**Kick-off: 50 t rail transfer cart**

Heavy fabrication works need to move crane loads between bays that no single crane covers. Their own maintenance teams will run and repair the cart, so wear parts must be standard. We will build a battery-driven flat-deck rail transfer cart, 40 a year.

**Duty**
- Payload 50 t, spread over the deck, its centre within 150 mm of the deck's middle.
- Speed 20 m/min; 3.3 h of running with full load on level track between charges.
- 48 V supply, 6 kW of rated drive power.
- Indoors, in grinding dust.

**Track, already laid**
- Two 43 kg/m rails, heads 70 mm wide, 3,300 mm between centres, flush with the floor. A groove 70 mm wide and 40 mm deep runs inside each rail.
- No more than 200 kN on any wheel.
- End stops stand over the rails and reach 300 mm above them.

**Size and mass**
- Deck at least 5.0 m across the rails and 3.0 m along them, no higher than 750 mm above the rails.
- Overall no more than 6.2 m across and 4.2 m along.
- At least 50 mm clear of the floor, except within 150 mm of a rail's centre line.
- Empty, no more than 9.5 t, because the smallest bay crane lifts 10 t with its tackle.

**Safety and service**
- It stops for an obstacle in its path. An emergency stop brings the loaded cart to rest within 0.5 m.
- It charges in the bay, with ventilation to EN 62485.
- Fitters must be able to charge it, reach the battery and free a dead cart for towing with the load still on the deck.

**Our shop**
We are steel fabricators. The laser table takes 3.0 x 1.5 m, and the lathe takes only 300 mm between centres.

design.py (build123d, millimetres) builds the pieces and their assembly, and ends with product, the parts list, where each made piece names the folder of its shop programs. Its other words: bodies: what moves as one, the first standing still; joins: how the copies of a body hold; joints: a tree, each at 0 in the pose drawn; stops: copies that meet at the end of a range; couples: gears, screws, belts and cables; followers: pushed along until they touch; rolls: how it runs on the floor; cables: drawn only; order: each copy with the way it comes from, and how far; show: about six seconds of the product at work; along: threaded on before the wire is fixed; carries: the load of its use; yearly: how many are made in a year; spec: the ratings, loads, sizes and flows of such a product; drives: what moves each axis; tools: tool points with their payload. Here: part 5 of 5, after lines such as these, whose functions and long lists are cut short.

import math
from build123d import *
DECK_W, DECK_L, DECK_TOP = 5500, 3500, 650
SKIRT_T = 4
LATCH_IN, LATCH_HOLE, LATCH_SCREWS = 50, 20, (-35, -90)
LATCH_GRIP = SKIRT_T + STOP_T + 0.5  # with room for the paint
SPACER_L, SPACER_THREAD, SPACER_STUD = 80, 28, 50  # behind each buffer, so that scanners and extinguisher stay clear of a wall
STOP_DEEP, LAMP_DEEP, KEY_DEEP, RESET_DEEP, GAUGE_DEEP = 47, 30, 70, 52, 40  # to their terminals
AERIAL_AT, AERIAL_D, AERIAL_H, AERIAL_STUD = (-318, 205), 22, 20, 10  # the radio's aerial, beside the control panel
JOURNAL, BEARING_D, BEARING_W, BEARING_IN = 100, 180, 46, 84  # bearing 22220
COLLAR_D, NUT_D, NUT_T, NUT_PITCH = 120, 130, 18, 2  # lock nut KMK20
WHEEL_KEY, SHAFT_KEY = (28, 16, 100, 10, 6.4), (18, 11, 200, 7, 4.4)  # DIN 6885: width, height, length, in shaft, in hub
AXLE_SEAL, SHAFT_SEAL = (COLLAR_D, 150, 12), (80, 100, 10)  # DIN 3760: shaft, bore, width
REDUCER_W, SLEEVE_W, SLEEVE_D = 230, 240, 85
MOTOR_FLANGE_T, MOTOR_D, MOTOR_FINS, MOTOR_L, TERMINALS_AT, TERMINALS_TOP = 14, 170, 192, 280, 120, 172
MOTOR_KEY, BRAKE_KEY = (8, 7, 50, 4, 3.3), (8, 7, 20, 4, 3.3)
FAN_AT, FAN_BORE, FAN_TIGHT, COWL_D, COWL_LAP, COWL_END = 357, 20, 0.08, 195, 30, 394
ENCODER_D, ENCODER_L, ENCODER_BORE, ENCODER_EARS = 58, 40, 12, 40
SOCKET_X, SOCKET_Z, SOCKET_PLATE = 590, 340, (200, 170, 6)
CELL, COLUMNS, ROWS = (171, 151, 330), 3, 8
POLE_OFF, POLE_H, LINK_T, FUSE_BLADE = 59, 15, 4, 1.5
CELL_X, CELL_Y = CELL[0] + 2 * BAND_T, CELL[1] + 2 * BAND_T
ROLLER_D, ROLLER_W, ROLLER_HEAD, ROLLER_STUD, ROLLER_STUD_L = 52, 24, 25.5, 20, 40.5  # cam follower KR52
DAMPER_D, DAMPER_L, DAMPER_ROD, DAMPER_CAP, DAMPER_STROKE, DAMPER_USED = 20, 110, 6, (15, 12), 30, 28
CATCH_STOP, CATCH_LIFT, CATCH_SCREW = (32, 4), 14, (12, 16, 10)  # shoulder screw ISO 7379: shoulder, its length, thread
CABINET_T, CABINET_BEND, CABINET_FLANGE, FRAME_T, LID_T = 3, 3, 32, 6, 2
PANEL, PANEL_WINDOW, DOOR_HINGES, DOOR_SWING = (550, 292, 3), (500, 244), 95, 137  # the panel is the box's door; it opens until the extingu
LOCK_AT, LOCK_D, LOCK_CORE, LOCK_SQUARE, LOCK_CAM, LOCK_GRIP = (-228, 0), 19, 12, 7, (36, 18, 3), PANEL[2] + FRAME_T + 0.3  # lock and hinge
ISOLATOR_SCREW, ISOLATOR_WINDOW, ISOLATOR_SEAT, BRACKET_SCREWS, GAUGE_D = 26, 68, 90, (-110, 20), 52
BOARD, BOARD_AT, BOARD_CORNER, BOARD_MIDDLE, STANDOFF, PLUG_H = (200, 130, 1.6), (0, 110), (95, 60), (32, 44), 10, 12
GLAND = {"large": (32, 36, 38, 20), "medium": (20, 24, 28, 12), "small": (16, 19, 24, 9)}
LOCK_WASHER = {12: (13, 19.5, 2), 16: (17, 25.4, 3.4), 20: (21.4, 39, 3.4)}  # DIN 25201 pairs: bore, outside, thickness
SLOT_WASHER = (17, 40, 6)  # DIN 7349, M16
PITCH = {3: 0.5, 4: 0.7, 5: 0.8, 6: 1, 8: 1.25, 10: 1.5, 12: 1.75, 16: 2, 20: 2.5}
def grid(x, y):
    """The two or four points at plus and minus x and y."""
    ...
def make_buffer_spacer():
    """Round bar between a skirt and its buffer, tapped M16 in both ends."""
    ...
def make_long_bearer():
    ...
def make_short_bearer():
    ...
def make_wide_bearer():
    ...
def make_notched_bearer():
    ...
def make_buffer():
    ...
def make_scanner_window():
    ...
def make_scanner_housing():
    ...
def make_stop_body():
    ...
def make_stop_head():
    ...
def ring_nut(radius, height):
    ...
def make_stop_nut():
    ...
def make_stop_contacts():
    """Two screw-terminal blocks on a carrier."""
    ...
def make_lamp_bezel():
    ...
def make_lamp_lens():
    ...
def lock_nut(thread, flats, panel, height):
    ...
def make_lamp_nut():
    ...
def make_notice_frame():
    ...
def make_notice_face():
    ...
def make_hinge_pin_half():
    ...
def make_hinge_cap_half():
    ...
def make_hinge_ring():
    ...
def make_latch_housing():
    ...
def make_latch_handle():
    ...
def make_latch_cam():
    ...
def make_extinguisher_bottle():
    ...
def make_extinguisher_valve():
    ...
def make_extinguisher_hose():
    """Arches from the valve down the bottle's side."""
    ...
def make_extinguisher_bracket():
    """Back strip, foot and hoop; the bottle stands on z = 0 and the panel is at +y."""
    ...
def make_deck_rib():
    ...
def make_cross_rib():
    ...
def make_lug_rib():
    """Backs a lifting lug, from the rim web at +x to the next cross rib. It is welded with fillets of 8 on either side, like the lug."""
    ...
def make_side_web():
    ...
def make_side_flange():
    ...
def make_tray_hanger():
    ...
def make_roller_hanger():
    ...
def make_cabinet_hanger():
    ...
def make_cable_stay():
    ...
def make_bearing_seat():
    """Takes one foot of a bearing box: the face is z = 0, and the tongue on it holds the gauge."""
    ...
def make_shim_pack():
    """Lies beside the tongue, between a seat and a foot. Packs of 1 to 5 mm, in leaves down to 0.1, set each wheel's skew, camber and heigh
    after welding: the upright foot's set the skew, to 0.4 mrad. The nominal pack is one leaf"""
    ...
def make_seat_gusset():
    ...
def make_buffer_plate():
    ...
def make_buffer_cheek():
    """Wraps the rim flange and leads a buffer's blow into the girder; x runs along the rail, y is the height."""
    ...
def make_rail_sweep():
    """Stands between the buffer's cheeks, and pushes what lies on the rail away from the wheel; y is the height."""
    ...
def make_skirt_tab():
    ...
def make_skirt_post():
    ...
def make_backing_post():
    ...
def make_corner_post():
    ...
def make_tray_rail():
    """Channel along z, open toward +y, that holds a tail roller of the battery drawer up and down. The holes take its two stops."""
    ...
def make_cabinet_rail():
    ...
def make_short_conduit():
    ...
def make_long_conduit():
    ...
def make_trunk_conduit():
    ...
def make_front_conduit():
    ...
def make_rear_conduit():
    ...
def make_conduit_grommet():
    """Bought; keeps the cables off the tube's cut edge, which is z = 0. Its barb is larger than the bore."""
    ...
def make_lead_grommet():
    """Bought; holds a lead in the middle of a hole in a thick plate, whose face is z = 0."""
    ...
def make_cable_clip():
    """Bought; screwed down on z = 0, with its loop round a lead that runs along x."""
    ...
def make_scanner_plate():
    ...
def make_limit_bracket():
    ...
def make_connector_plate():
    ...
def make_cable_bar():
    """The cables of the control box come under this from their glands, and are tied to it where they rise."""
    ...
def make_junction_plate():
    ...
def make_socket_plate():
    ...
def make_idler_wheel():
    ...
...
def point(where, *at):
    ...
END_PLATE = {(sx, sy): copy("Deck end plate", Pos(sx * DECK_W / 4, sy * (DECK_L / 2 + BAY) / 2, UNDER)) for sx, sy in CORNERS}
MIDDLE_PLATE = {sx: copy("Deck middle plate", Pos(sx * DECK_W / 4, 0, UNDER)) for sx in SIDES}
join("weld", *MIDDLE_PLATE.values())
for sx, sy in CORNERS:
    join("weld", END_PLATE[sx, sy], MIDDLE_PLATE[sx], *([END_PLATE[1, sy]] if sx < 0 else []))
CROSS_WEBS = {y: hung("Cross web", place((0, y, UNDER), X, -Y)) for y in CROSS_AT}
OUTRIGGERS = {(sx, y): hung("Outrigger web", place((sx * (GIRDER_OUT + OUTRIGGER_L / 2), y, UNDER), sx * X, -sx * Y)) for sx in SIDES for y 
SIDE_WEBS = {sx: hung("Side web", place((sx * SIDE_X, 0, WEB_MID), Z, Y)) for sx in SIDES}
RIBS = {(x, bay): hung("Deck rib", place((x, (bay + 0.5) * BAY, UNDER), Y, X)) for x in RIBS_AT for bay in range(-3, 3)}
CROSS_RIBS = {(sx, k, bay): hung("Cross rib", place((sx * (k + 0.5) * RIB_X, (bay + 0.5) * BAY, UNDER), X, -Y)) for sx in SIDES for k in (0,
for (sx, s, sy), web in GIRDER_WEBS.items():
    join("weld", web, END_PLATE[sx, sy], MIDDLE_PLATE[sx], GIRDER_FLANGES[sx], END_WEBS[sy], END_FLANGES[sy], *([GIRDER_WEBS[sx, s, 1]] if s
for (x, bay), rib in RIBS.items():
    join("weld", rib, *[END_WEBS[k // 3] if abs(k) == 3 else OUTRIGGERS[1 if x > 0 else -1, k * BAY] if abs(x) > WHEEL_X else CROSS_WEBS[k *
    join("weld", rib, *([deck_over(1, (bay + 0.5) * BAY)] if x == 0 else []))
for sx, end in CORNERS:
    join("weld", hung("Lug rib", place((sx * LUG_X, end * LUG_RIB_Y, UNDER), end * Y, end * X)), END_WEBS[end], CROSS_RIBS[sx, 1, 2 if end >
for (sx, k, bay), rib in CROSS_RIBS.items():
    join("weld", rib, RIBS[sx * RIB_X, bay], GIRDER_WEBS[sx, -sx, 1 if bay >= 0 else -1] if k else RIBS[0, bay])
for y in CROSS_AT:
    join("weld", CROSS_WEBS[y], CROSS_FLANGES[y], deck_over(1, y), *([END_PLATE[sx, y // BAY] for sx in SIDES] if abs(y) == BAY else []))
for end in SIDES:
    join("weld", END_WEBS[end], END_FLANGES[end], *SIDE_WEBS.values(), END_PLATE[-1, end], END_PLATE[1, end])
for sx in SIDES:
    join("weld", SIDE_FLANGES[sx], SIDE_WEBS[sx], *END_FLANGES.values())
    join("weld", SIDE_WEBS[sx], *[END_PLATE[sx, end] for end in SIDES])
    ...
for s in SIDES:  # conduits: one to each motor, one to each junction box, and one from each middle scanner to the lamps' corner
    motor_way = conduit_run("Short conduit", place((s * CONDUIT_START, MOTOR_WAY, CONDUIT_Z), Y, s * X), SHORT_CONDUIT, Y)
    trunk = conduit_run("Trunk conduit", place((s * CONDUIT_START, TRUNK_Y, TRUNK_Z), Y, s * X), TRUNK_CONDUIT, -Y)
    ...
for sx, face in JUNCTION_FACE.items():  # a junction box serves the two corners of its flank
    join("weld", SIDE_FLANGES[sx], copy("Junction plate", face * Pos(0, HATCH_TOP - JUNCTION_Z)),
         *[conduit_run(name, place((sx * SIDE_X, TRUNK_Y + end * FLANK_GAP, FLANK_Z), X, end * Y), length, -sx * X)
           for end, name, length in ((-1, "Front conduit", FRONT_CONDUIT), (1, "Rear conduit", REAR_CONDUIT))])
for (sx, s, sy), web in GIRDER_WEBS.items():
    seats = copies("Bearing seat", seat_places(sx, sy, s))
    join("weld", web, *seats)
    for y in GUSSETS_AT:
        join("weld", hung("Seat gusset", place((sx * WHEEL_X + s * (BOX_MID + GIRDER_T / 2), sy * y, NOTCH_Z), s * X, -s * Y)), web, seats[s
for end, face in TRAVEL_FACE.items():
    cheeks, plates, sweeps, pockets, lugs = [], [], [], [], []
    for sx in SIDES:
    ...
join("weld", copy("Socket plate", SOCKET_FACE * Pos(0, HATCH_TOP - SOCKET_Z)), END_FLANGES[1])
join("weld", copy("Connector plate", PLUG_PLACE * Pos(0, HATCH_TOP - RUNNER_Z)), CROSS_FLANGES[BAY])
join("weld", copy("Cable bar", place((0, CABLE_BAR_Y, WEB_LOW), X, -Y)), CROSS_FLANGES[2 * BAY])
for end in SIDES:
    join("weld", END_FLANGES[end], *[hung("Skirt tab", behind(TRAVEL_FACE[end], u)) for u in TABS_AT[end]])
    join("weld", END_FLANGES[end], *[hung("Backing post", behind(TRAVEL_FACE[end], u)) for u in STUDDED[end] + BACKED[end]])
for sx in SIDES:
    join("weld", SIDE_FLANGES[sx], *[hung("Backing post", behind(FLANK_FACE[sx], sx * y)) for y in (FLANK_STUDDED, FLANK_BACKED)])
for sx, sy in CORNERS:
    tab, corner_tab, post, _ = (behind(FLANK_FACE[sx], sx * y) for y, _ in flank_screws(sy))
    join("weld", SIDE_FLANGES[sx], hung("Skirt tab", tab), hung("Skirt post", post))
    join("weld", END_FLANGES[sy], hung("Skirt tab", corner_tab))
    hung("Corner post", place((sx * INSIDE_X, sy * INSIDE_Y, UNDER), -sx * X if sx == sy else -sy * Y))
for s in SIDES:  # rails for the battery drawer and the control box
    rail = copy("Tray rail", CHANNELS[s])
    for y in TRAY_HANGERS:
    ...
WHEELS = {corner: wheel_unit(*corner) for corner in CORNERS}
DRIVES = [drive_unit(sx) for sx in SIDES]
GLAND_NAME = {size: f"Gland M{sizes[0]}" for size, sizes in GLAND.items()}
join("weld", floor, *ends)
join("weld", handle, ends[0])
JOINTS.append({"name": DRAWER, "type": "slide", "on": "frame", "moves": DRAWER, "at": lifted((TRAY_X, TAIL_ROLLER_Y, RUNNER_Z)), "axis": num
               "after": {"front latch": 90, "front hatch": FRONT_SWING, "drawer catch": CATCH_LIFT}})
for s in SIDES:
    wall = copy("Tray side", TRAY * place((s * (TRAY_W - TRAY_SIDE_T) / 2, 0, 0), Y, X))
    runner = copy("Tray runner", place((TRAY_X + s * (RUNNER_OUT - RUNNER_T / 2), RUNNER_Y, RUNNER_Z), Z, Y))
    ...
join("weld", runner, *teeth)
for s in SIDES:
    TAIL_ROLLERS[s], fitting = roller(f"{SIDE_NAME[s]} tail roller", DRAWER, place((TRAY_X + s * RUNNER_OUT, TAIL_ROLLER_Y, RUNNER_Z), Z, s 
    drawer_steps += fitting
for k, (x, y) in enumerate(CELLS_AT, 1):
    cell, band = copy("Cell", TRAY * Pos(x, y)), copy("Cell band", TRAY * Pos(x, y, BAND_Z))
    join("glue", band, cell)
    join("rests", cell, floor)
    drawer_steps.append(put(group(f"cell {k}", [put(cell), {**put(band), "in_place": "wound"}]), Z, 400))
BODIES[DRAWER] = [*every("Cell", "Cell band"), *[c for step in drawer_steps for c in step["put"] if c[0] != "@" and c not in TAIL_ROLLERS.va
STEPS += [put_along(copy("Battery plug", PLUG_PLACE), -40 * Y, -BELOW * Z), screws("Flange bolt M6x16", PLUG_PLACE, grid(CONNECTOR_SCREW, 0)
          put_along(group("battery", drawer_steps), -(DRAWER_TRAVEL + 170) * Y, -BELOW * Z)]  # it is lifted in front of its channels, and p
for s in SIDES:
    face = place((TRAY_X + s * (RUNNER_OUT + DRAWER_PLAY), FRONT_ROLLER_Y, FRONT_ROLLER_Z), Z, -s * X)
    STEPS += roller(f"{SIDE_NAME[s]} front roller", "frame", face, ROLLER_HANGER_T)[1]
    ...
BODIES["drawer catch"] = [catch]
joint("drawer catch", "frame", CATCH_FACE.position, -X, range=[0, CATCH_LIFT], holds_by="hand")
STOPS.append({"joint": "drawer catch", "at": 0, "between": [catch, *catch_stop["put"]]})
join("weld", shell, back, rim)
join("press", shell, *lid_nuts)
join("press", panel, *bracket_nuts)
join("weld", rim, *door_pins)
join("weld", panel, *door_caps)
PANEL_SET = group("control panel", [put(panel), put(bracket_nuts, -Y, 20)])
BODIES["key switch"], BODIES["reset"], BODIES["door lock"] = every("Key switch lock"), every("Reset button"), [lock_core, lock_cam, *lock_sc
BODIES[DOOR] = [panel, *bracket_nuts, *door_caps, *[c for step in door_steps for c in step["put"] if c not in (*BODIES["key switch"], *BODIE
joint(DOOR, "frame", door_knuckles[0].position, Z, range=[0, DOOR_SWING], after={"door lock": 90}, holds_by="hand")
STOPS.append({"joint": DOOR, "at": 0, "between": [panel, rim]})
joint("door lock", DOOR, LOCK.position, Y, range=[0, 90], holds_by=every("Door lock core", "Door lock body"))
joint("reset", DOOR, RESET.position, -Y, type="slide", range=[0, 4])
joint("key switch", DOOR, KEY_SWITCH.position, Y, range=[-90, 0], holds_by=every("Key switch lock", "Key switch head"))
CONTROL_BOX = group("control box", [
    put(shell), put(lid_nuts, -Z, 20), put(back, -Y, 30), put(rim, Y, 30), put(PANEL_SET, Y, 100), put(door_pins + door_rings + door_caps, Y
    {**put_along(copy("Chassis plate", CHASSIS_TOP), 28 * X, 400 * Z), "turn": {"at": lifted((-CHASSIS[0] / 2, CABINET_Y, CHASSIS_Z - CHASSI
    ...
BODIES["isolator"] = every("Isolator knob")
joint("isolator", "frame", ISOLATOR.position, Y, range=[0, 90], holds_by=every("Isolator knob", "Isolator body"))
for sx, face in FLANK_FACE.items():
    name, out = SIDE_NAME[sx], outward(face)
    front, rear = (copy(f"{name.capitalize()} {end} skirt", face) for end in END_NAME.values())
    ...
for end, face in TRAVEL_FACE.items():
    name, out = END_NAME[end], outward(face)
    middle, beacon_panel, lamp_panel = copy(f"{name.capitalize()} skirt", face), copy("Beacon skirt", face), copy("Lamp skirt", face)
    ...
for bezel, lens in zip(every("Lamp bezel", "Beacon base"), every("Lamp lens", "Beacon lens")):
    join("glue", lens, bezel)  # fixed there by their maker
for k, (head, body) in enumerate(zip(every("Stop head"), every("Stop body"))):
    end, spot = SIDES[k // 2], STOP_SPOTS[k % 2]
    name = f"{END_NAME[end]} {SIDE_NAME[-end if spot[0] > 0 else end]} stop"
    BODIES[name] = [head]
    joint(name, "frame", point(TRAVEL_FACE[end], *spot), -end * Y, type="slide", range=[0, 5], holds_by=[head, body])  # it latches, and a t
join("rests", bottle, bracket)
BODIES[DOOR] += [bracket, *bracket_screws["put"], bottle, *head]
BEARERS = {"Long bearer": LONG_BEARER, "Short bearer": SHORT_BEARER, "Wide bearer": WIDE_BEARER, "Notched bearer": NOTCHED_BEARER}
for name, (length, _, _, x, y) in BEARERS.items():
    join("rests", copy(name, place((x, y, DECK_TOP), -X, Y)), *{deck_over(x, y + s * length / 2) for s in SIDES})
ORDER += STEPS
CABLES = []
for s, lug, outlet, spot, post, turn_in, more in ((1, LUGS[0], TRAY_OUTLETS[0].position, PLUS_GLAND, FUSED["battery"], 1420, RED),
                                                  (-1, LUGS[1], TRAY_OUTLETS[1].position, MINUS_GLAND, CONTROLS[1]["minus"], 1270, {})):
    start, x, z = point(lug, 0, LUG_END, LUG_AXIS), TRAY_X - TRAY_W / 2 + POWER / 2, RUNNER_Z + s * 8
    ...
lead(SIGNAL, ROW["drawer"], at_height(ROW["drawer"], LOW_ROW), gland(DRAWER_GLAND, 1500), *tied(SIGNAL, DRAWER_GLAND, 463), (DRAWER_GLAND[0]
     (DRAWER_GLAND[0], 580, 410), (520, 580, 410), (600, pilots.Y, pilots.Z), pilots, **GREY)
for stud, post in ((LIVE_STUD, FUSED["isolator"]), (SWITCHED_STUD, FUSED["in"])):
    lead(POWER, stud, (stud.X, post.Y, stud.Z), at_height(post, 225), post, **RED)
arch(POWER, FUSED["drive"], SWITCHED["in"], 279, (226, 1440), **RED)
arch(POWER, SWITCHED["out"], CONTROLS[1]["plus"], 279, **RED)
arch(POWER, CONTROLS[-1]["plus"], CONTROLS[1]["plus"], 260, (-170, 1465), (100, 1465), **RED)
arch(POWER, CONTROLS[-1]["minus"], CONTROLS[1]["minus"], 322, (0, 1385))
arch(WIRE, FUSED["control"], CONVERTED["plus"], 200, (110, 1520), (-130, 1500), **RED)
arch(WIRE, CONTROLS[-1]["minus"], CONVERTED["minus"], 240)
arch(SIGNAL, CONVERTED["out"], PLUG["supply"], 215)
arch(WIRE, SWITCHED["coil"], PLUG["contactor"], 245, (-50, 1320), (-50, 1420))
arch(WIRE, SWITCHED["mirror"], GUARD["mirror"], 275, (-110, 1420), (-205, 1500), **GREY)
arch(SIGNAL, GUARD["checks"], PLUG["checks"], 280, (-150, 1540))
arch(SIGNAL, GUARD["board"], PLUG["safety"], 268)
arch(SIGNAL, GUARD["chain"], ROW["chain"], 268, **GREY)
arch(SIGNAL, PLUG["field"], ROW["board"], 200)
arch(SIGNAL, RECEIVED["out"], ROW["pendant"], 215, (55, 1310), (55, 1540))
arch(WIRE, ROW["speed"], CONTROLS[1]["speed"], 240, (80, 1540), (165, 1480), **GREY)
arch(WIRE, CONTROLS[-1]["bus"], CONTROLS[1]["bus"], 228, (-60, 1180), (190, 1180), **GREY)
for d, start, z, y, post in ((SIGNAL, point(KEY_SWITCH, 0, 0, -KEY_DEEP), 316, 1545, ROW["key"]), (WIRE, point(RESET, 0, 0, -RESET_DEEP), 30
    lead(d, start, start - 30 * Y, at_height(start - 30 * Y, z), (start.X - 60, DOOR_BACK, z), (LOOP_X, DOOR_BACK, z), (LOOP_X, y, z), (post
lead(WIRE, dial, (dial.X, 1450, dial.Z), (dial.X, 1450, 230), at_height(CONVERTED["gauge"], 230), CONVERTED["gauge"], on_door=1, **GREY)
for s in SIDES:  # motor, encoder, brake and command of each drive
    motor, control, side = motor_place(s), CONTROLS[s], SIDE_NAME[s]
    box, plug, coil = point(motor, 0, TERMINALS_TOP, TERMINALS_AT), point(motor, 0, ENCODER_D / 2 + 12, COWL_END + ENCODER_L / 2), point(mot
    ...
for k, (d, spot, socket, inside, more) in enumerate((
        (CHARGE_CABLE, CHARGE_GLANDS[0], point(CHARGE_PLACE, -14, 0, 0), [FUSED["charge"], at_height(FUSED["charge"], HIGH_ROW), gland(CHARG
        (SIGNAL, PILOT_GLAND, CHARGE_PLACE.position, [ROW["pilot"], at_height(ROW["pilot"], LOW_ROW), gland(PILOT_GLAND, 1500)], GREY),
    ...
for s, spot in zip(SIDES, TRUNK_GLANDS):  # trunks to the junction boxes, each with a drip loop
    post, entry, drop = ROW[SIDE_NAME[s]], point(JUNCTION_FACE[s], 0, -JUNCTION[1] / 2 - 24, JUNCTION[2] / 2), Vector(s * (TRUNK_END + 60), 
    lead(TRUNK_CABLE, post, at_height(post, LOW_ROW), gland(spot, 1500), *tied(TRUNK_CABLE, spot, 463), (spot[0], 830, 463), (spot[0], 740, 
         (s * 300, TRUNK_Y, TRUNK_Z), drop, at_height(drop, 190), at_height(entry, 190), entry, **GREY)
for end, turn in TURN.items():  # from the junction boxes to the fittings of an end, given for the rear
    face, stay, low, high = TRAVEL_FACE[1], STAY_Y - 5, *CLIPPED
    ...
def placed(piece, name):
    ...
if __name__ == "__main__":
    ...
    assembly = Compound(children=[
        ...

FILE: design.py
        *placed(make_side_web(), "Side web"),  # Side web
        *placed(make_side_flange(), "Side flange"),  # Side flange
        *placed(make_deck_rib(), "Deck rib"),  # Deck rib
        *placed(make_cross_rib(), "Cross rib"),  # Cross rib
        *placed(make_lug_rib(), "Lug rib"),  # Lug rib
        *placed(make_bearing_seat(), "Bearing seat"),  # Bearing seat
        *placed(make_seat_gusset(), "Seat gusset"),  # Seat gusset
        *placed(make_buffer_plate(), "Buffer plate"),  # Buffer plate
        *placed(make_buffer_cheek(), "Buffer cheek"),  # Buffer cheek
        *placed(make_torque_arm(), "Torque arm"),  # Torque arm
        *placed(make_torque_pin(), "Torque pin"),  # Torque pin
        *placed(make_torque_foot(), "Torque foot"),  # Torque foot
        *placed(make_torque_eye(), "Torque eye"),  # Torque eye
        *placed(make_rail_sweep(), "Rail sweep"),  # Rail sweep
        *placed(make_buffer_spacer(), "Buffer spacer"),  # Buffer spacer
        *placed(make_tray_floor(), "Tray floor"),  # Tray floor
        *placed(make_tray_side(), "Tray side"),  # Tray side
        *placed(make_tray_runner(), "Tray runner"),  # Tray runner
        *placed(make_tray_tie(), "Tray tie"),  # Tray tie
        *placed(make_tray_striker(), "Tray striker"),  # Tray striker
        *placed(make_catch_tooth(), "Catch tooth"),  # Catch tooth
        *placed(make_drawer_catch(), "Drawer catch"),  # Drawer catch
        *placed(make_damper_block(), "Damper block"),  # Damper block
        *placed(make_roller_hanger(), "Roller hanger"),  # Roller hanger
        *placed(make_inner_cap(), "Inner cap"),  # Inner cap
        *placed(make_outer_cap(), "Outer cap"),  # Outer cap
        *placed(make_drive_cap(), "Drive cap"),  # Drive cap
        *placed(make_skirt_tab(), "Skirt tab"),  # Skirt tab
        *placed(make_skirt_post(), "Skirt post"),  # Skirt post
        *placed(make_backing_post(), "Backing post"),  # Backing post
        *placed(make_corner_post(), "Corner post"),  # Corner post
        *placed(make_tray_rail(), "Tray rail"),  # Tray rail
        *placed(make_tray_hanger(), "Tray hanger"),  # Tray hanger
        *placed(make_cabinet_rail(), "Cabinet rail"),  # Cabinet rail
        *placed(make_cabinet_hanger(), "Cabinet hanger"),  # Cabinet hanger
        *placed(make_short_conduit(), "Short conduit"),  # Short conduit
        *placed(make_long_conduit(), "Long conduit"),  # Long conduit
        *placed(make_trunk_conduit(), "Trunk conduit"),  # Trunk conduit
        *placed(make_front_conduit(), "Front conduit"),  # Front conduit
        *placed(make_rear_conduit(), "Rear conduit"),  # Rear conduit
        *placed(make_scanner_plate(), "Scanner plate"),  # Scanner plate
        *placed(make_limit_bracket(), "Limit bracket"),  # Limit bracket
        *placed(make_socket_plate(), "Socket plate"),  # Socket plate
        *placed(make_connector_plate(), "Connector plate"),  # Connector plate
        *placed(make_junction_plate(), "Junction plate"),  # Junction plate
        *placed(make_cable_stay(), "Cable stay"),  # Cable stay
        *placed(make_tray_end(), "Tray end"),  # Tray end
        *placed(make_tray_back(), "Tray back"),  # Tray back
        *placed(make_tray_handle(), "Tray handle"),  # Tray handle
        *placed(make_tray_lid(), "Tray lid"),  # Tray lid
        *placed(make_cable_bar(), "Cable bar"),  # Cable bar
        *placed(make_shim_pack(), "Shim pack"),  # Shim pack
        *placed(make_locating_ring(), "Locating ring"),  # Locating ring
        *placed(make_cabinet_body(), "Cabinet body"),  # Cabinet body
        *placed(make_cabinet_back(), "Cabinet back"),  # Cabinet back
        *placed(make_cabinet_frame(), "Cabinet frame"),  # Cabinet frame
        *placed(make_cabinet_lid(), "Cabinet lid"),  # Cabinet lid
        *placed(make_control_panel(), "Control panel"),  # Control panel
        *placed(make_idler_wheel(), "Idler wheel"),  # Idler wheel
        *placed(make_driven_wheel(), "Driven wheel"),  # Driven wheel
        *placed(make_bearing_box(), "Bearing box"),  # Bearing box
        *placed(make_idler_axle(), "Idler axle"),  # Idler axle
        *placed(make_driven_axle(), "Driven axle"),  # Driven axle
        *placed(make_drive_shaft(), "Drive shaft"),  # Drive shaft
        *placed(make_wheel_spacer(), "Wheel spacer"),  # Wheel spacer
        *placed(make_bearing_spacer(), "Bearing spacer"),  # Bearing spacer
        *placed(make_shaft_spacer(), "Shaft spacer"),  # Shaft spacer
        *placed(make_end_washer(), "End washer"),  # End washer
        *placed(make_chassis_plate(), "Chassis plate"),  # Chassis plate
        *placed(make_interlock_board(), "Interlock board"),  # Interlock board
        *placed(make_long_bearer(), "Long bearer"),  # Long bearer
        *placed(make_short_bearer(), "Short bearer"),  # Short bearer
        *placed(make_wide_bearer(), "Wide bearer"),  # Wide bearer
        *placed(make_notched_bearer(), "Notched bearer"),  # Notched bearer
        *placed(make_bearing_outer_ring(), "Bearing outer ring"),  # Bearing outer ring
        *placed(make_bearing_inner_ring(), "Bearing inner ring"),  # Bearing inner ring
        *placed(make_axle_nut(), "Axle nut"),  # Axle nut
        *placed(lip_seal(*AXLE_SEAL), "Axle seal"),  # Axle seal
        *placed(lip_seal(*SHAFT_SEAL), "Shaft seal"),  # Shaft seal
        *placed(make_grease_nipple(), "Grease nipple"),  # Grease nipple
        *placed(parallel_key(WHEEL_KEY), "Wheel key"),  # Wheel key
        *placed(parallel_key(SHAFT_KEY), "Shaft key"),  # Shaft key
        *placed(parallel_key(MOTOR_KEY), "Motor key"),  # Motor key
        *placed(parallel_key(BRAKE_KEY), "Brake key"),  # Brake key
        *placed(make_conduit_grommet(), "Conduit grommet"),  # Conduit grommet
        *placed(make_lead_grommet(), "Lead grommet"),  # Lead grommet
        *placed(make_cable_clip(), "Cable clip"),  # Cable clip
        *placed(make_torque_bush(), "Torque bush"),  # Torque bush
        *placed(make_reducer_case(), "Reducer case"),  # Reducer case
        *placed(make_reducer_output(), "Reducer output"),  # Reducer output
        *placed(make_reducer_third_shaft(), "Reducer third shaft"),  # Reducer third shaft
        *placed(make_reducer_second_shaft(), "Reducer second shaft"),  # Reducer second shaft
        *placed(make_reducer_input(), "Reducer input"),  # Reducer input
        *placed(make_motor_stator(), "Motor stator"),  # Motor stator
        *placed(make_motor_rotor(), "Motor rotor"),  # Motor rotor
        *placed(make_motor_fan(), "Motor fan"),  # Motor fan
        *placed(make_motor_cowl(), "Motor cowl"),  # Motor cowl
        *placed(make_brake_coil(), "Brake coil"),  # Brake coil
        *placed(make_brake_plate(), "Brake plate"),  # Brake plate
        *placed(make_brake_disc(), "Brake disc"),  # Brake disc
        *placed(make_brake_lever(), "Brake lever"),  # Brake lever
        *placed(make_brake_switch(), "Brake switch"),  # Brake switch
        *placed(make_encoder_body(), "Encoder body"),  # Encoder body
        *placed(make_encoder_hub(), "Encoder hub"),  # Encoder hub
        *placed(make_cell(), "Cell"),  # Cell
        *placed(make_cell_band(), "Cell band"),  # Cell band
        *placed(cell_link(SHORT_LINK), "Short link"),  # Short link
        *placed(cell_link(CELL_Y), "Long link"),  # Long link
        *placed(make_cable_lug(), "Cable lug"),  # Cable lug
        *placed(make_battery_fuse(), "Battery fuse"),  # Battery fuse
        *placed(make_battery_socket(), "Battery socket"),  # Battery socket
        *placed(make_battery_plug(), "Battery plug"),  # Battery plug
        *placed(make_roller_stud(), "Roller stud"),  # Roller stud
        *placed(make_roller_ring(), "Roller ring"),  # Roller ring
        *placed(make_stop_sleeve(), "Stop sleeve"),  # Stop sleeve
        *placed(make_damper_body(), "Damper body"),  # Damper body
        *placed(make_damper_rod(), "Damper rod"),  # Damper rod
        *placed(hex_nut(DAMPER_D, 26, 8), "Damper nut"),  # Damper nut
        *placed(make_catch_screw(), "Catch screw"),  # Catch screw
        *placed(make_safety_relay(), "Safety relay"),  # Safety relay
        *placed(make_motor_controller(), "Motor controller"),  # Motor controller
        *placed(make_main_contactor(), "Main contactor"),  # Main contactor
        *placed(make_fuse_block(), "Fuse block"),  # Fuse block
        *placed(make_converter(), "Converter"),  # Converter
        *placed(make_radio_receiver(), "Radio receiver"),  # Radio receiver
        *placed(make_aerial(), "Aerial"),  # Aerial
        *placed(lock_nut(AERIAL_STUD, 14, SKIRT_T, 4), "Aerial nut"),  # Aerial nut
        *placed(make_terminal_row(), "Terminal row"),  # Terminal row
        *placed(make_isolator_body(), "Isolator body"),  # Isolator body
        *placed(make_isolator_knob(), "Isolator knob"),  # Isolator knob
        *placed(make_key_switch_head(), "Key switch head"),  # Key switch head
        *placed(make_key_switch_lock(), "Key switch lock"),  # Key switch lock
        *placed(make_key_switch_nut(), "Key switch nut"),  # Key switch nut
        *placed(make_key_switch_contacts(), "Key switch contacts"),  # Key switch contacts
        *placed(make_reset_barrel(), "Reset barrel"),  # Reset barrel
        *placed(make_reset_button(), "Reset button"),  # Reset button
        *placed(ring_nut(14, 5), "Reset nut"),  # Reset nut
        *placed(make_reset_contacts(), "Reset contacts"),  # Reset contacts
        *placed(make_battery_gauge(), "Battery gauge"),  # Battery gauge
        *placed(lock_nut(GAUGE_D, GAUGE_D + 6, PANEL[2], 6), "Gauge nut"),  # Gauge nut
        *placed(make_door_lock_body(), "Door lock body"),  # Door lock body
        *placed(make_door_lock_core(), "Door lock core"),  # Door lock core
        *placed(make_door_lock_cam(), "Door lock cam"),  # Door lock cam
        *placed(lock_nut(LOCK_D, 22, PANEL[2], 4), "Door lock nut"),  # Door lock nut
        *placed(cable_gland(*GLAND["large"]), "Gland M32"),  # Gland M32
        *placed(lock_nut(*GLAND["large"][:2], CABINET_T, 5), "Gland M32 nut"),  # Gland M32 nut
        *placed(cable_gland(*GLAND["medium"]), "Gland M20"),  # Gland M20
        *placed(lock_nut(*GLAND["medium"][:2], CABINET_T, 5), "Gland M20 nut"),  # Gland M20 nut
        *placed(cable_gland(*GLAND["small"]), "Gland M16"),  # Gland M16
        *placed(lock_nut(*GLAND["small"][:2], CABINET_T, 5), "Gland M16 nut"),  # Gland M16 nut
        *placed(make_junction_box(), "Junction box"),  # Junction box
        *placed(make_beacon_base(), "Beacon base"),  # Beacon base
        *placed(make_beacon_lens(), "Beacon lens"),  # Beacon lens
        *placed(make_limit_switch(), "Limit switch"),  # Limit switch
        *placed(make_charging_socket(), "Charging socket"),  # Charging socket
        *placed(make_pendant_socket(), "Pendant socket"),  # Pendant socket
        *placed(lock_nut(20, 24, SOCKET_PLATE[2], 4), "Pendant nut"),  # Pendant nut
        *placed(make_buffer(), "Buffer"),  # Buffer
        *placed(make_scanner_housing(), "Scanner housing"),  # Scanner housing
        *placed(make_scanner_window(), "Scanner window"),  # Scanner window
        *placed(make_stop_body(), "Stop body"),  # Stop body
        *placed(make_stop_head(), "Stop head"),  # Stop head
        *placed(make_stop_nut(), "Stop nut"),  # Stop nut
        *placed(make_stop_contacts(), "Stop contacts"),  # Stop contacts
        *placed(make_lamp_bezel(), "Lamp bezel"),  # Lamp bezel
        *placed(make_lamp_lens(), "Lamp lens"),  # Lamp lens
        *placed(make_lamp_nut(), "Lamp nut"),  # Lamp nut
        *placed(make_hinge_pin_half(), "Hinge pin half"),  # Hinge pin half
        *placed(make_hinge_cap_half(), "Hinge cap half"),  # Hinge cap half
        *placed(make_hinge_ring(), "Hinge ring"),  # Hinge ring
        *placed(make_latch_housing(), "Latch housing"),  # Latch housing
        *placed(make_latch_handle(), "Latch handle"),  # Latch handle
        *placed(make_latch_cam(), "Latch cam"),  # Latch cam
        *placed(make_notice_frame(), "Notice frame"),  # Notice frame
        *placed(make_notice_face(), "Notice face"),  # Notice face
        *placed(make_extinguisher_bottle(), "Extinguisher bottle"),  # Extinguisher bottle
        *placed(make_extinguisher_valve(), "Extinguisher valve"),  # Extinguisher valve
        *placed(make_extinguisher_hose(), "Extinguisher hose"),  # Extinguisher hose
        *placed(make_extinguisher_bracket(), "Extinguisher bracket"),  # Extinguisher bracket
        *placed(lock_washer(12), "Lock washer M12"),  # Lock washer M12
        *placed(lock_washer(16), "Lock washer M16"),  # Lock washer M16
        *placed(lock_washer(20), "Lock washer M20"),  # Lock washer M20
        *placed(plain_washer(*SLOT_WASHER), "Slot washer"),  # Slot washer
        *placed(make_weld_stud(), "Weld stud"),  # Weld stud
        *placed(make_stud_nut(), "Stud nut"),  # Stud nut
        *placed(make_spacer_stud(), "Spacer stud"),  # Spacer stud
        *placed(hex_bolt(20, 70), "Foot bolt"),  # Foot bolt
        *placed(hex_bolt(20, 65), "Shaft bolt"),  # Shaft bolt
        *placed(hex_bolt(16, 45), "Arm bolt"),  # Arm bolt
        *placed(hex_bolt(8, 12), "Hex bolt M8x12"),  # Hex bolt M8x12
        *placed(make_clinch_nut(), "Clinch nut"),  # Clinch nut
        *placed(hex_bolt(10, 25), "Cap bolt"),  # Cap bolt
        *placed(hex_bolt(10, 30), "Block bolt"),  # Block bolt
        *placed(hex_bolt(6, 10), "Cam bolt"),  # Cam bolt
        *placed(socket_screw(12, 30), "Motor screw"),  # Motor screw
        *placed(socket_screw(6, 80), "Brake screw"),  # Brake screw
        *placed(hex_bolt(12, 90), "Stop bolt"),  # Stop bolt
        *placed(hex_nut(12, 18, 10.8, 3.6), "Stop bolt nut"),  # Stop bolt nut
        *placed(hex_nut(ROLLER_STUD, 30, 10), "Roller nut"),  # Roller nut
        *placed(socket_screw(3, 6), "Socket screw M3x6"),  # Socket screw M3x6
        *placed(socket_screw(5, 12), "Socket screw M5x12"),  # Socket screw M5x12
        *placed(socket_screw(5, 20), "Socket screw M5x20"),  # Socket screw M5x20
        *placed(socket_screw(5, 45), "Socket screw M5x45"),  # Socket screw M5x45
        *placed(socket_screw(6, 12), "Socket screw M6x12"),  # Socket screw M6x12
        *placed(socket_screw(4, 6, button=True), "Button screw M4x6"),  # Button screw M4x6
        *placed(socket_screw(4, 10, button=True), "Button screw M4x10"),  # Button screw M4x10
        *placed(socket_screw(5, 8, button=True), "Button screw M5x8"),  # Button screw M5x8
        *placed(socket_screw(5, 10, button=True), "Button screw M5x10"),  # Button screw M5x10
        *placed(socket_screw(5, 12, button=True), "Button screw M5x12"),  # Button screw M5x12
        *placed(flange_bolt(10, 20), "Skirt screw"),  # Skirt screw
        *placed(flange_bolt(8, 16), "Flange bolt M8x16"),  # Flange bolt M8x16
        *placed(flange_bolt(6, 12), "Flange bolt M6x12"),  # Flange bolt M6x12
        *placed(flange_bolt(6, 16), "Flange bolt M6x16"),  # Flange bolt M6x16
        *placed(flange_bolt(6, 20), "Flange bolt M6x20"),  # Flange bolt M6x20
        *placed(make_standoff(), "Standoff"),  # Standoff
    ])

# ================================================================ The product
YELLOW, DARK = "#eab20c paint", "#34373a paint"
S355, S235 = "structural steel S355", "mild steel S235"


def made(material, finish, *names):
    return {name: {"folder": name.lower().replace(" ", "_"), "material": material, "finish": finish} for name in names}


def bought(name, material, finish, grams, *threads):
    return {"bought": name, "material": material, "finish": finish, "grams": grams, **({"threads": list(threads)} if threads else {})}


def thread(male, d, start, end, pitch=None):
    return {"male": male, "d": d, "pitch": pitch or PITCH[d], "from": numbers(start), "to": numbers(end)}


def tapped(d, where, spots, deep):
    """Tapped holes that go down from a face of a bought unit."""
    return [thread(False, d, point(where, x, y, 0), point(where, x, y, -deep)) for x, y in spots]


def flanged(d, length, grams, finish="zinc steel"):
    return bought(f"hex flange bolt M{d} x {length}, class 8.8, zinc plated, DIN 6921", "steel", finish, grams, thread(True, d, (0, 0, 0), (0, 0, -length)))


def gland_pieces(size, grams):
    d, _, _, cable = GLAND[size]
    name = f"cable gland M{d} x 1.5 with lock nut, for cable to {cable + 1} mm, nylon, IP68"
    return {GLAND_NAME[size]: bought(name, "PA6", "black plastic", grams, thread(True, d, (0, 0, 0), (0, 0, -10), 1.5)),
            GLAND_NAME[size] + " nut": bought(name, "PA6", "black plastic", grams // 5, thread(False, d, (0, 0, -CABINET_T), (0, 0, -CABINET_T - 5), 1.5))}


REDUCER = "bevel-helical gearbox, three stages, 118:1, 2700 N m rated, 4300 N m peak, hollow shaft 60 H7, IEC 100 B5 input, oil filled"
MOTOR = "brushless DC motor 48 V 3 kW 1500 rpm, 19 N m, IEC 100 B5, IP54, with rear shaft"
BRAKE = "spring-applied brake 32 N m, 24 V, bore 25, 148 x 63.9, with steel flange, lockable hand release and release switch of two contacts"
ROLLER = "cam follower KR52, needle roller, sealed, 52 x 24, stud M20 x 1.5"
DAMPER = "hydraulic shock absorber M20 x 1.5, stroke 30, 50 J, for up to 700 kg, spring return, with lock nut"
DOOR_LOCK = "cam lock with key, barrel M19, quarter turn with detents, cam 36"
ENCODER = "incremental encoder 1024 lines, 24 V, hollow shaft 12 with clamp"
BEARING = "spherical roller bearing 22220 E, 100 x 180 x 46"
STOP = "emergency stop button 22 mm, 40 mm head, twist release, 2 NC"
LAMP = "panel indicator lamp 22 mm, LED, 24 V DC, red"
SCANNER = "laser obstacle scanner 24 V 3 W, 0.3 to 3 m, relay output, IP65"
BEACON = "LED sounder beacon 24 V 10 W, red, 110 dB, IP65"
HINGE = "weld-on hinge 12 x 60, drop profile, 30 kg a pair"
LATCH = "quarter-turn cam latch with lever handle and detents, zinc"
ISOLATOR_NAME = "battery isolator switch 48 V 250 A, panel mounting"
KEY_NAME = "panel key switch 22 mm, 3 positions, maintained, 6 NO"
RESET_NAME = "industrial push button 22 mm, momentary, flush, 1 NO"
GAUGE_NAME = "battery charge gauge 48 V 0.5 W, round 52, LED bar, with ring nut"
NOTICE = "notice holder 360 x 265 with a flexible magnet frame"
EXTINGUISHER = "dry powder fire extinguisher 1 kg"
AERIAL_NAME = "stub aerial 433 MHz, 22 x 20, stud M10 x 1, IP67, with coaxial lead"
PENDANT = "panel socket M20, 12 poles, 24 V, for the pendant"

# Electrics. Charger, pendant and radio transmitter are not on the cart.
# 48 V rail: 24 cells of 2 V 330 Ah, with a fuse of 250 A in their middle > drawer connector 250 A > fuse block, in 35 mm2 cable; 140 A at the motors' rating, 280 A for 10 s.
#   Ahead of the isolator: 63 A > charging socket (40 A, in 10 mm2 cable), so the cart charges switched off.
#   Behind the isolator (250 A): 200 A > contactor > both controllers; 10 A > converter and charge gauge.
# 24 V rail: converter 240 W, which holds 10 A into a short > interlock board. Both rails are insulated from the frame. The board's six quick fuses stand ahead of every
#   contact and lead: 4 A for HOLD (3.4 A), and behind it 2.5 A for each brake and 1.6 A for the controllers' enable; 1.6 A for SAFE (0.6 A); 2.5 A for the field (under 2 A).
# Motors: each from its own controller (48 V, 75 A rated, 150 A peak) by a cable of 3 x 16 mm2 with Hall wires, through its conduit.
# Encoders: each to the input of its controller by a shielded cable through the same conduit. The right controller takes the speed command and keeps the left one in step over the bus.
# Stop chain: two channels, by junction boxes, trunks, terminal row and board to the safety relay, through both contacts of each of the four stop buttons, of the charging socket's
#   pilot switch, of the battery connector's pilots, of each brake's release switch, and of the stop on the station that the key selects (pendant, off, radio);
#   the other station has no supply. So the cart neither resets nor drives with a brake locked off or the drawer not home.
# Safety relay: one output (SAFE) holds the contactor (24 V 0.5 A) and feeds the commands, the other (HOLD) feeds the controllers' enable inputs and the brakes; nothing else feeds either.
#   An open chain drops both. They close again only when the reset button is pressed and let go, with the contactor's mirror contact shut and the force-guided relays
#   K3, K4 and K5 read back as dropped: not with one of them stuck, and not while a travel button is held or jammed.
# Commands: a travel button has two contacts. One pulls in K5, which passes SAFE on to the other; from there the command runs by the terminal row through the three scanners
#   and the limit switch of that end to the board. K1 (forward) or K2 (reverse) passes on that same command and no other supply, so a stuck contact makes nothing live,
#   and its guided partner then bars the other direction; both at once give neither. Either command pulls in K3, which enables the controllers.
#   K3 drops 2 to 3 s after the command, whatever the controllers do; they ramp down in 1.5 s.
# Brakes: 24 V 1.7 A each, from K3 through K4, by a six-core cable through the motor's conduit, which also carries the release switch. They clamp without current.
#   K4's coil lies in series with a dry contact in each controller, which closes after 1 s of warning, and only while that motor has torque.
# Beacons (0.4 A each, by K6 while the controllers are enabled), scanners (0.13 A each) and the lamps for ready, moving and stopped (20 mA each): from the board and the
#   safety relay's signal contact, by terminal row, trunks and junction boxes.
# The motors' fans turn with their rotors.
product = {
    "name": "Rail transfer cart, 50 t",
    "yearly": 40,
    "pieces": {
        **made(S355, YELLOW, "Deck end plate", "Deck middle plate", "Lifting lug", "Flank eye"),
        **made(S235, YELLOW, "Beacon skirt", "Lamp skirt", "Front skirt", "Rear skirt", "Left front skirt", "Left rear skirt", "Right front skirt", "Right rear skirt",
               "Front hatch", "Rear hatch", "Left hatch", "Right hatch", "Hatch stop", "Lug pocket", "Skirt stiffener"),
        **made(S355, DARK, "Girder web", "Drive web", "Girder flange", "Diaphragm", "Cross web", "Cross flange", "Outrigger web", "Outrigger flange", "End web", "End flange", "Side web", "Side flange",
               "Deck rib", "Cross rib", "Lug rib", "Bearing seat", "Seat gusset", "Buffer plate", "Buffer cheek", "Buffer spacer", "Torque arm", "Torque pin", "Torque foot", "Torque eye", "Rail sweep",
               "Inner cap", "Outer cap", "Drive cap", "Tray floor", "Tray runner", "Tray tie", "Tray striker", "Catch tooth", "Drawer catch", "Damper block", "Roller hanger", "Tray rail"),
        **made(S235, DARK, "Skirt tab", "Skirt post", "Backing post", "Corner post", "Tray hanger", "Cabinet rail", "Cabinet hanger", "Short conduit", "Long conduit", "Trunk conduit",
               "Front conduit", "Rear conduit", "Scanner plate", "Limit bracket", "Socket plate", "Connector plate", "Junction plate", "Cable stay", "Cable bar",
               "Tray side", "Tray end", "Tray back", "Tray handle"),
        **made(S235, "steel", "Locating ring", "Shim pack"),
        **made("ABS V0", "black plastic", "Tray lid"),
        **made(S235, "black paint", "Cabinet body", "Cabinet back", "Cabinet frame", "Cabinet lid"),
        **made(S235, "#cfd2d4 paint", "Control panel"),
        **made("alloy steel 42CrMo4", DARK, "Idler wheel", "Driven wheel"),  # the casting grade
        **made("ductile iron", DARK, "Bearing box"),
        **made("alloy steel 42CrMo4", "steel", "Idler axle", "Driven axle", "Drive shaft"),
        **made("steel C45", "steel", "Wheel spacer", "Bearing spacer", "Shaft spacer", "End washer"),
        **made("aluminium 5052-H32", "aluminium", "Chassis plate"),
        **made("FR4", "green plastic", "Interlock board"),
        **made("oak", "walnut", *BEARERS),  # dark oiled

        "Bearing outer ring": bought(BEARING, "steel", "steel", 2000), "Bearing inner ring": bought(BEARING, "steel", "steel", 2900),
        "Axle nut": bought("bearing lock nut KMK20, M100 x 2, self-locking", "steel", "blackened steel", 700, thread(False, JOURNAL, (0, 0, 0), (0, 0, NUT_T), NUT_PITCH)),
        "Axle seal": bought("rotary shaft seal 120 x 150 x 12, type A, nbr", "rubber NBR", "black rubber", 130),
        "Shaft seal": bought("rotary shaft seal 80 x 100 x 10, type A, nbr", "rubber NBR", "black rubber", 50),
        "Grease nipple": bought("grease nipple M10x1, DIN 71412 C, 90 degrees", "steel", "zinc steel", 14.2, thread(True, 10, (0, 0, 0), (0, 0, -5.5), 1)),
        **{name: bought(f"parallel key DIN6885 A {key[0]} x {key[1]} x {key[2]}, steel C45", "steel", "steel", grams)
           for name, key, grams in (("Wheel key", WHEEL_KEY, 330), ("Shaft key", SHAFT_KEY, 305), ("Motor key", MOTOR_KEY, 21), ("Brake key", BRAKE_KEY, 8))},
        "Conduit grommet": bought("push-in end grommet for tube 48 x 3, EPDM", "rubber EPDM", "black rubber", 5),
        "Lead grommet": bought("push-in grommet for a hole of 20, for cable to 8 mm, EPDM", "rubber EPDM", "black rubber", 3.5),
        "Cable clip": bought("P-clip for 7 mm cable, screw M5, nylon", "PA6", "black plastic", 0.9),
        "Torque bush": bought("rubber-metal torque arm bush 50 x 80 x 80", "rubber NR", "black rubber", 900),
        "Reducer case": bought(REDUCER, "cast iron", "#46607a paint", 66000, *tapped(12, MOTOR_FACE.location, MOTOR_HOLES, 20),
                               *[t for side in (Location(), OVER) for t in tapped(16, side * Pos(0, 0, REDUCER_W / 2), ARM_HOLES, 26)]),
        "Reducer output": bought(REDUCER, "steel", "steel", 24000), "Reducer third shaft": bought(REDUCER, "steel", "steel", 8000),
        "Reducer second shaft": bought(REDUCER, "steel", "steel", 3500), "Reducer input": bought(REDUCER, "steel", "steel", 1500),
        "Motor stator": bought(MOTOR, "aluminium", "#46607a paint", 26000, *tapped(6, Pos(0, 0, MOTOR_L), BRAKE_HOLES, 18),
                               *[t for spot in round_the_cowl(COWL_BOSS) for t in tapped(5, spot, [(0, 0)], 10)]),
        "Motor rotor": bought(MOTOR, "steel", "steel", 9500),
        "Motor fan": bought("motor cooling fan for IEC 100, bore 20, with tolerance ring", "PP", "black plastic", 120),
        "Motor cowl": bought("long fan cowl for IEC 100 brake motor", "steel", "#46607a paint", 1400, *tapped(4, Pos(0, 0, COWL_END), grid(ENCODER_EARS, 0), 3)),
        "Brake coil": bought(BRAKE, "steel", "zinc steel", 3971), "Brake plate": bought(BRAKE, "steel", "steel", 957), "Brake disc": bought(BRAKE, "steel", "blackened steel", 415),
        "Brake lever": bought(BRAKE, "steel", "zinc steel", 400), "Brake switch": bought(BRAKE, "PA6", "black plastic", 12),
        "Encoder body": bought(ENCODER, "aluminium", "aluminium", 230), "Encoder hub": bought(ENCODER, "steel", "steel", 55),

        "Cell": bought("sealed lead-acid cell 2 V 330 Ah, M8 terminals", "ABS", "#55595e plastic", 21000, *tapped(8, Pos(0, 0, CELL[2] + POLE_H), grid(POLE_OFF, 0), POLE_H)),
        "Cell band": bought("self-adhesive foam tape 60 x 4, EPDM, 650 long", "foam", "black rubber", 20),
        "Short link": bought("insulated cell connector 61 mm, 250 A", "copper", "black plastic", 62), "Long link": bought("insulated cell connector 159 mm, 250 A", "copper", "black plastic", 147),
        "Cable lug": bought("crimp cable lug 35 mm2, M8", "copper", "copper", 30),
        "Battery fuse": bought("ANL fuse 250 A 80 V DC, ignition protected", "copper", "copper", 30),
        "Battery socket": bought("floating drawer connector 48 V 250 A, two poles and four pilots, touch-proof socket for 35 mm2 cable", "PC", "#2f5fa8 plastic", 290),
        "Battery plug": bought("floating drawer connector 48 V 250 A, two poles and four pilots, plug for 35 mm2 cable", "PC", "#2f5fa8 plastic", 330),
        "Roller stud": bought(ROLLER, "steel", "steel", 240, thread(True, ROLLER_STUD, (0, 0, 21 - ROLLER_STUD_L), (0, 0, -ROLLER_STUD_L), 1.5)), "Roller ring": bought(ROLLER, "steel", "steel", 250),
        "Stop sleeve": bought("spacer sleeve 13 x 22 x 53, steel, zinc plated", "steel", "zinc steel", 103),
        "Damper body": bought(DAMPER, "steel", "blackened steel", 190, thread(True, DAMPER_D, (0, 0, -1), (0, 0, 1 - DAMPER_L), 1.5)), "Damper rod": bought(DAMPER, "steel", "chrome", 25),
        "Damper nut": bought(DAMPER, "steel", "blackened steel", 17, thread(False, DAMPER_D, (0, 0, 0), (0, 0, 8), 1.5)),
        "Catch screw": bought("shoulder screw ISO 7379, 12 x 16, M10", "steel", "blackened steel", 38, thread(True, CATCH_SCREW[2], (0, 0, 0), (0, 0, -CATCH_SCREW_THREAD))),
        "Safety relay": bought("safety relay 24 V 2 W, two channels, monitored reset, feedback loop, 2 NO 6 A and 1 NC, force-guided, PL e", "PA6", "#e6c619 plastic", 360),
        "Motor controller": bought("brushless motor controller 48 V, 75 A rated, 150 A peak, with encoder input, bus, enable input and dry brake contact", "aluminium", "aluminium", 2600),
        "Main contactor": bought("DC contactor 48 V 200 A with precharge resistor and mirror contact, coil 24 V 0.5 A", "PA6", "black plastic", 750),
        "Fuse block": bought("fuse block 80 V DC with fuses of 200 A, 63 A and 10 A", "PA6", "black plastic", 520),
        "Converter": bought("DC-DC converter 48 V to 24 V, 240 W, with constant-current limit", "aluminium", "aluminium", 750),
        "Radio receiver": bought("radio remote control receiver 24 V, 6 relays and two stop relays", "ABS", "#e0a010 plastic", 450),
        "Aerial": bought(AERIAL_NAME, "ABS", "black plastic", 18, thread(True, AERIAL_STUD, (0, 0, 0), (0, 0, -12), 1)),
        "Aerial nut": bought(AERIAL_NAME, "brass", "chrome", 3, thread(False, AERIAL_STUD, (0, 0, -SKIRT_T), (0, 0, -SKIRT_T - 4), 1)),
        "Terminal row": bought("terminal block row, two tiers, 60 ways, 24 A", "PA6", "grey plastic", 420),
        "Isolator body": bought(ISOLATOR_NAME, "PA6", "black plastic", 380, *tapped(5, Pos(0, 0, -FRAME_T), grid(0, ISOLATOR_SCREW), 11)),
        "Isolator knob": bought(ISOLATOR_NAME, "PA6", "black plastic", 20),
        "Key switch head": bought(KEY_NAME, "PA6", "black plastic", 12, thread(True, 22, (0, 0, -2), (0, 0, -16), 1.5)), "Key switch lock": bought(KEY_NAME, "zinc", "chrome", 24),
        "Key switch nut": bought(KEY_NAME, "PA6", "grey plastic", 2.5, thread(False, 22, (0, 0, -2), (0, 0, -7), 1.5)), "Key switch contacts": bought(KEY_NAME, "PA6", "grey plastic", 75),
        "Reset barrel": bought(RESET_NAME, "PA6", "black plastic", 12, thread(True, 22, (0, 0, -1), (0, 0, -14), 1.5)), "Reset button": bought(RESET_NAME, "PC", "#2456b0 plastic", 2.5),
        "Reset nut": bought(RESET_NAME, "PA6", "grey plastic", 3, thread(False, 22, (0, 0, -2), (0, 0, -7), 1.5)), "Reset contacts": bought(RESET_NAME, "PA6", "grey plastic", 19),

        "Battery gauge": bought(GAUGE_NAME, "ABS", "black plastic", 70, thread(True, GAUGE_D, (0, 0, 0), (0, 0, -GAUGE_DEEP), 1.5)),
        "Gauge nut": bought(GAUGE_NAME, "ABS", "black plastic", 5, thread(False, GAUGE_D, (0, 0, -PANEL[2]), (0, 0, -PANEL[2] - 6), 1.5)),
        "Door lock body": bought(DOOR_LOCK, "zinc", "chrome", 15, thread(True, LOCK_D, (0, 0, 0), (0, 0, -LOCK_GRIP), 1)),
        "Door lock core": bought(DOOR_LOCK, "zinc", "chrome", 10, *tapped(4, OVER * Pos(0, 0, LOCK_GRIP + LOCK_CAM[2] - 0.2), [(0, 0)], 6.3)),
        "Door lock cam": bought(DOOR_LOCK, "steel", "zinc steel", 16), "Door lock nut": bought(DOOR_LOCK, "steel", "zinc steel", 4, thread(False, LOCK_D, (0, 0, -PANEL[2]), (0, 0, -PANEL[2] - 4), 1)),
        **gland_pieces("large", 40), **gland_pieces("medium", 15), **gland_pieces("small", 10),
        "Junction box": bought("junction box 200 x 110 x 100 with terminals and glands, 24 V, IP65", "PC", "grey plastic", 900),
        "Beacon base": bought(BEACON, "ABS", "black plastic", 380), "Beacon lens": bought(BEACON, "PC", "#d81e1e plastic", 160),
        "Limit switch": bought("roller lever limit switch EN 50041, 1 NC 1 NO, 24 V 3 A", "zinc", "#3a5f8a paint", 320),
        "Charging socket": bought("battery charging socket 48 V 80 A, two poles, with flange and a pilot switch of 2 NC that the plug opens", "PC", "grey plastic", 220),
        "Pendant socket": bought(PENDANT, "brass", "chrome", 45, thread(True, 20, (0, 0, 0), (0, 0, -22), 1)),
        "Pendant nut": bought(PENDANT, "brass", "chrome", 7, thread(False, 20, (0, 0, -SOCKET_PLATE[2]), (0, 0, -SOCKET_PLATE[2] - 4), 1)),

        "Spacer stud": bought("threaded stud M16 x 50, class 8.8, zinc plated", "steel", "zinc steel", 66, thread(True, 16, (0, 0, 0), (0, 0, -SPACER_STUD))),
        "Buffer": bought("polyurethane crane buffer 100 x 100, stud M16", "TPU", "#d8321e plastic", 750, thread(True, 16, (0, 0, 0), (0, 0, -25))),
        "Scanner housing": bought(SCANNER, "ABS", "#e6e6e2 plastic", 300), "Scanner window": bought(SCANNER, "PC", "black plastic", 25),
        "Stop body": bought(STOP, "PA6", "chrome", 14, thread(True, 22, (0, 0, -0.5), (0, 0, -13), 1.5)), "Stop head": bought(STOP, "PA6", "#c8201a plastic", 14),
        "Stop nut": bought(STOP, "PA6", "black plastic", 4, thread(False, 22, (0, 0, -2), (0, 0, -8), 1.5)), "Stop contacts": bought(STOP, "PA6", "black plastic", 28),
        "Lamp bezel": bought(LAMP, "brass", "chrome", 48, thread(True, 22, (0, 0, 0), (0, 0, -28), 1)), "Lamp lens": bought(LAMP, "PC", "#c8201a plastic", 0.9),
        "Lamp nut": bought(LAMP, "brass", "chrome", 4, thread(False, 22, (0, 0, -2), (0, 0, -5), 1)),
        "Hinge pin half": bought(HINGE, "steel", YELLOW, 32), "Hinge cap half": bought(HINGE, "steel", YELLOW, 19), "Hinge ring": bought(HINGE, "brass", "brass", 0.63),
        "Latch housing": bought(LATCH, "zinc", YELLOW, 140, *tapped(4, Rot(0, 180, 0), [(0, down) for down in LATCH_SCREWS], 7)),
        "Latch handle": bought(LATCH, "zinc", YELLOW, 95, *tapped(6, OVER * Pos(0, 0, LATCH_GRIP + 3.8), [(0, 0)], 12.8)), "Latch cam": bought(LATCH, "steel", "zinc steel", 45),
        "Notice frame": bought(NOTICE, "ferrite magnet", "black plastic", 480), "Notice face": bought(NOTICE, "PVC", "#f0f0f2 plastic", 150),
        "Extinguisher bottle": bought(EXTINGUISHER, "steel", "#d0281e paint", 1700), "Extinguisher valve": bought(EXTINGUISHER, "brass", "#d0281e paint", 160),
        "Extinguisher hose": bought(EXTINGUISHER, "rubber EPDM", "black rubber", 20),
        "Extinguisher bracket": bought("extinguisher bracket with hoop and foot, for a 90 mm bottle", "steel", "black paint", 330),

        # Screws that have no lock washer, and the studs of buffers and rollers, go in with thread locker; it is not drawn
        **{f"Lock washer M{d}": bought(f"wedge-locking washer pair M{d}, {bore:g} x {outside:g} x {thick:g}, DIN 25201", "steel", "zinc steel", grams)
           for (d, (bore, outside, thick)), grams in zip(LOCK_WASHER.items(), (2.3, 6.9, 20.6))},
        "Slot washer": bought("heavy washer M16, 17 x 40 x 6, DIN 7349, zinc plated", "steel", "zinc steel", 48),
        "Weld stud": bought("weld stud M8 x 20, ISO 13918 PT, steel 4.8, copper plated", S235, "copper plated steel", 6.55, thread(True, 8, (0, 0, 2), (0, 0, 20))),
        "Stud nut": bought("serrated flange nut M8, class 8, zinc plated, DIN 6923", "steel", "zinc steel", 7.9, thread(False, 8, (0, 0, 0), (0, 0, 8))),
        "Foot bolt": {"bought": "ISO4017 M20x70"}, "Shaft bolt": {"bought": "ISO4017 M20x65"}, "Arm bolt": {"bought": "ISO4017 M16x45"}, "Hex bolt M8x12": {"bought": "ISO4017 M8x12"},
        "Clinch nut": {"bought": "CLINCH M5"},
        "Cap bolt": {"bought": "ISO4017 M10x25"}, "Block bolt": {"bought": "ISO4017 M10x30"}, "Cam bolt": {"bought": "ISO4017 M6x10"},
        "Motor screw": {"bought": "ISO4762 M12x30"}, "Brake screw": {"bought": "ISO4762 M6x80"},
        "Stop bolt": {"bought": "ISO4017 M12x90"}, "Stop bolt nut": {"bought": "ISO7040 M12"}, "Roller nut": {"bought": "ISO4035 M20x1.5"},
        **{f"Socket screw {size}": {"bought": f"ISO4762 {size}"} for size in ("M3x6", "M5x12", "M5x20", "M5x45", "M6x12")},
        **{f"Button screw {size}": {"bought": f"ISO7380 {size}"} for size in ("M4x6", "M4x10", "M5x8", "M5x10", "M5x12")},
        "Skirt screw": flanged(10, 20, 26, "blackened steel"), "Flange bolt M8x16": flanged(8, 16, 14),
        **{f"Flange bolt M6x{length}": flanged(6, length, grams) for length, grams in ((12, 6), (16, 7), (20, 8))},
        "Standoff": bought("male-female hexagon standoff M3 x 10 + 6, 5.5 across flats, brass", "brass", "brass", 2, thread(True, 3, (0, 0, 0), (0, 0, -6)), *tapped(3, Pos(0, 0, STANDOFF), [(0, 0)], 6)),
    },
    "bodies": BODIES,
    "joins": JOINS,
    "joints": JOINTS,
    "stops": STOPS,
    "couples": COUPLES,
    "followers": FOLLOWERS,
    "rolls": {"along": [0, 1, 0], "wheels": [list(wheel) for wheel in WHEELS.values()]},
    "drives": DRIVES,
    "tools": [{"on": MIDDLE_PLATE[1], "at": lifted((0, 0, DECK_TOP)), "payload_kg": 50000}],
    "carries": [{"on": [*END_PLATE.values(), *MIDDLE_PLATE.values()], "newtons": 490000}],  # spread over the deck
    "cables": CABLES,
    "order": ORDER,
    "show": [{"light": True, "seconds": 0.5}, {"move": {"roll": -1600}, "seconds": 3}, {"move": {"roll": 0}, "seconds": 3}],
    "spec": {"grams": 8000000, "size": [DECK_W, None, None], "volts": 48, "watts": 6000, "run_hours": 3.3},
}
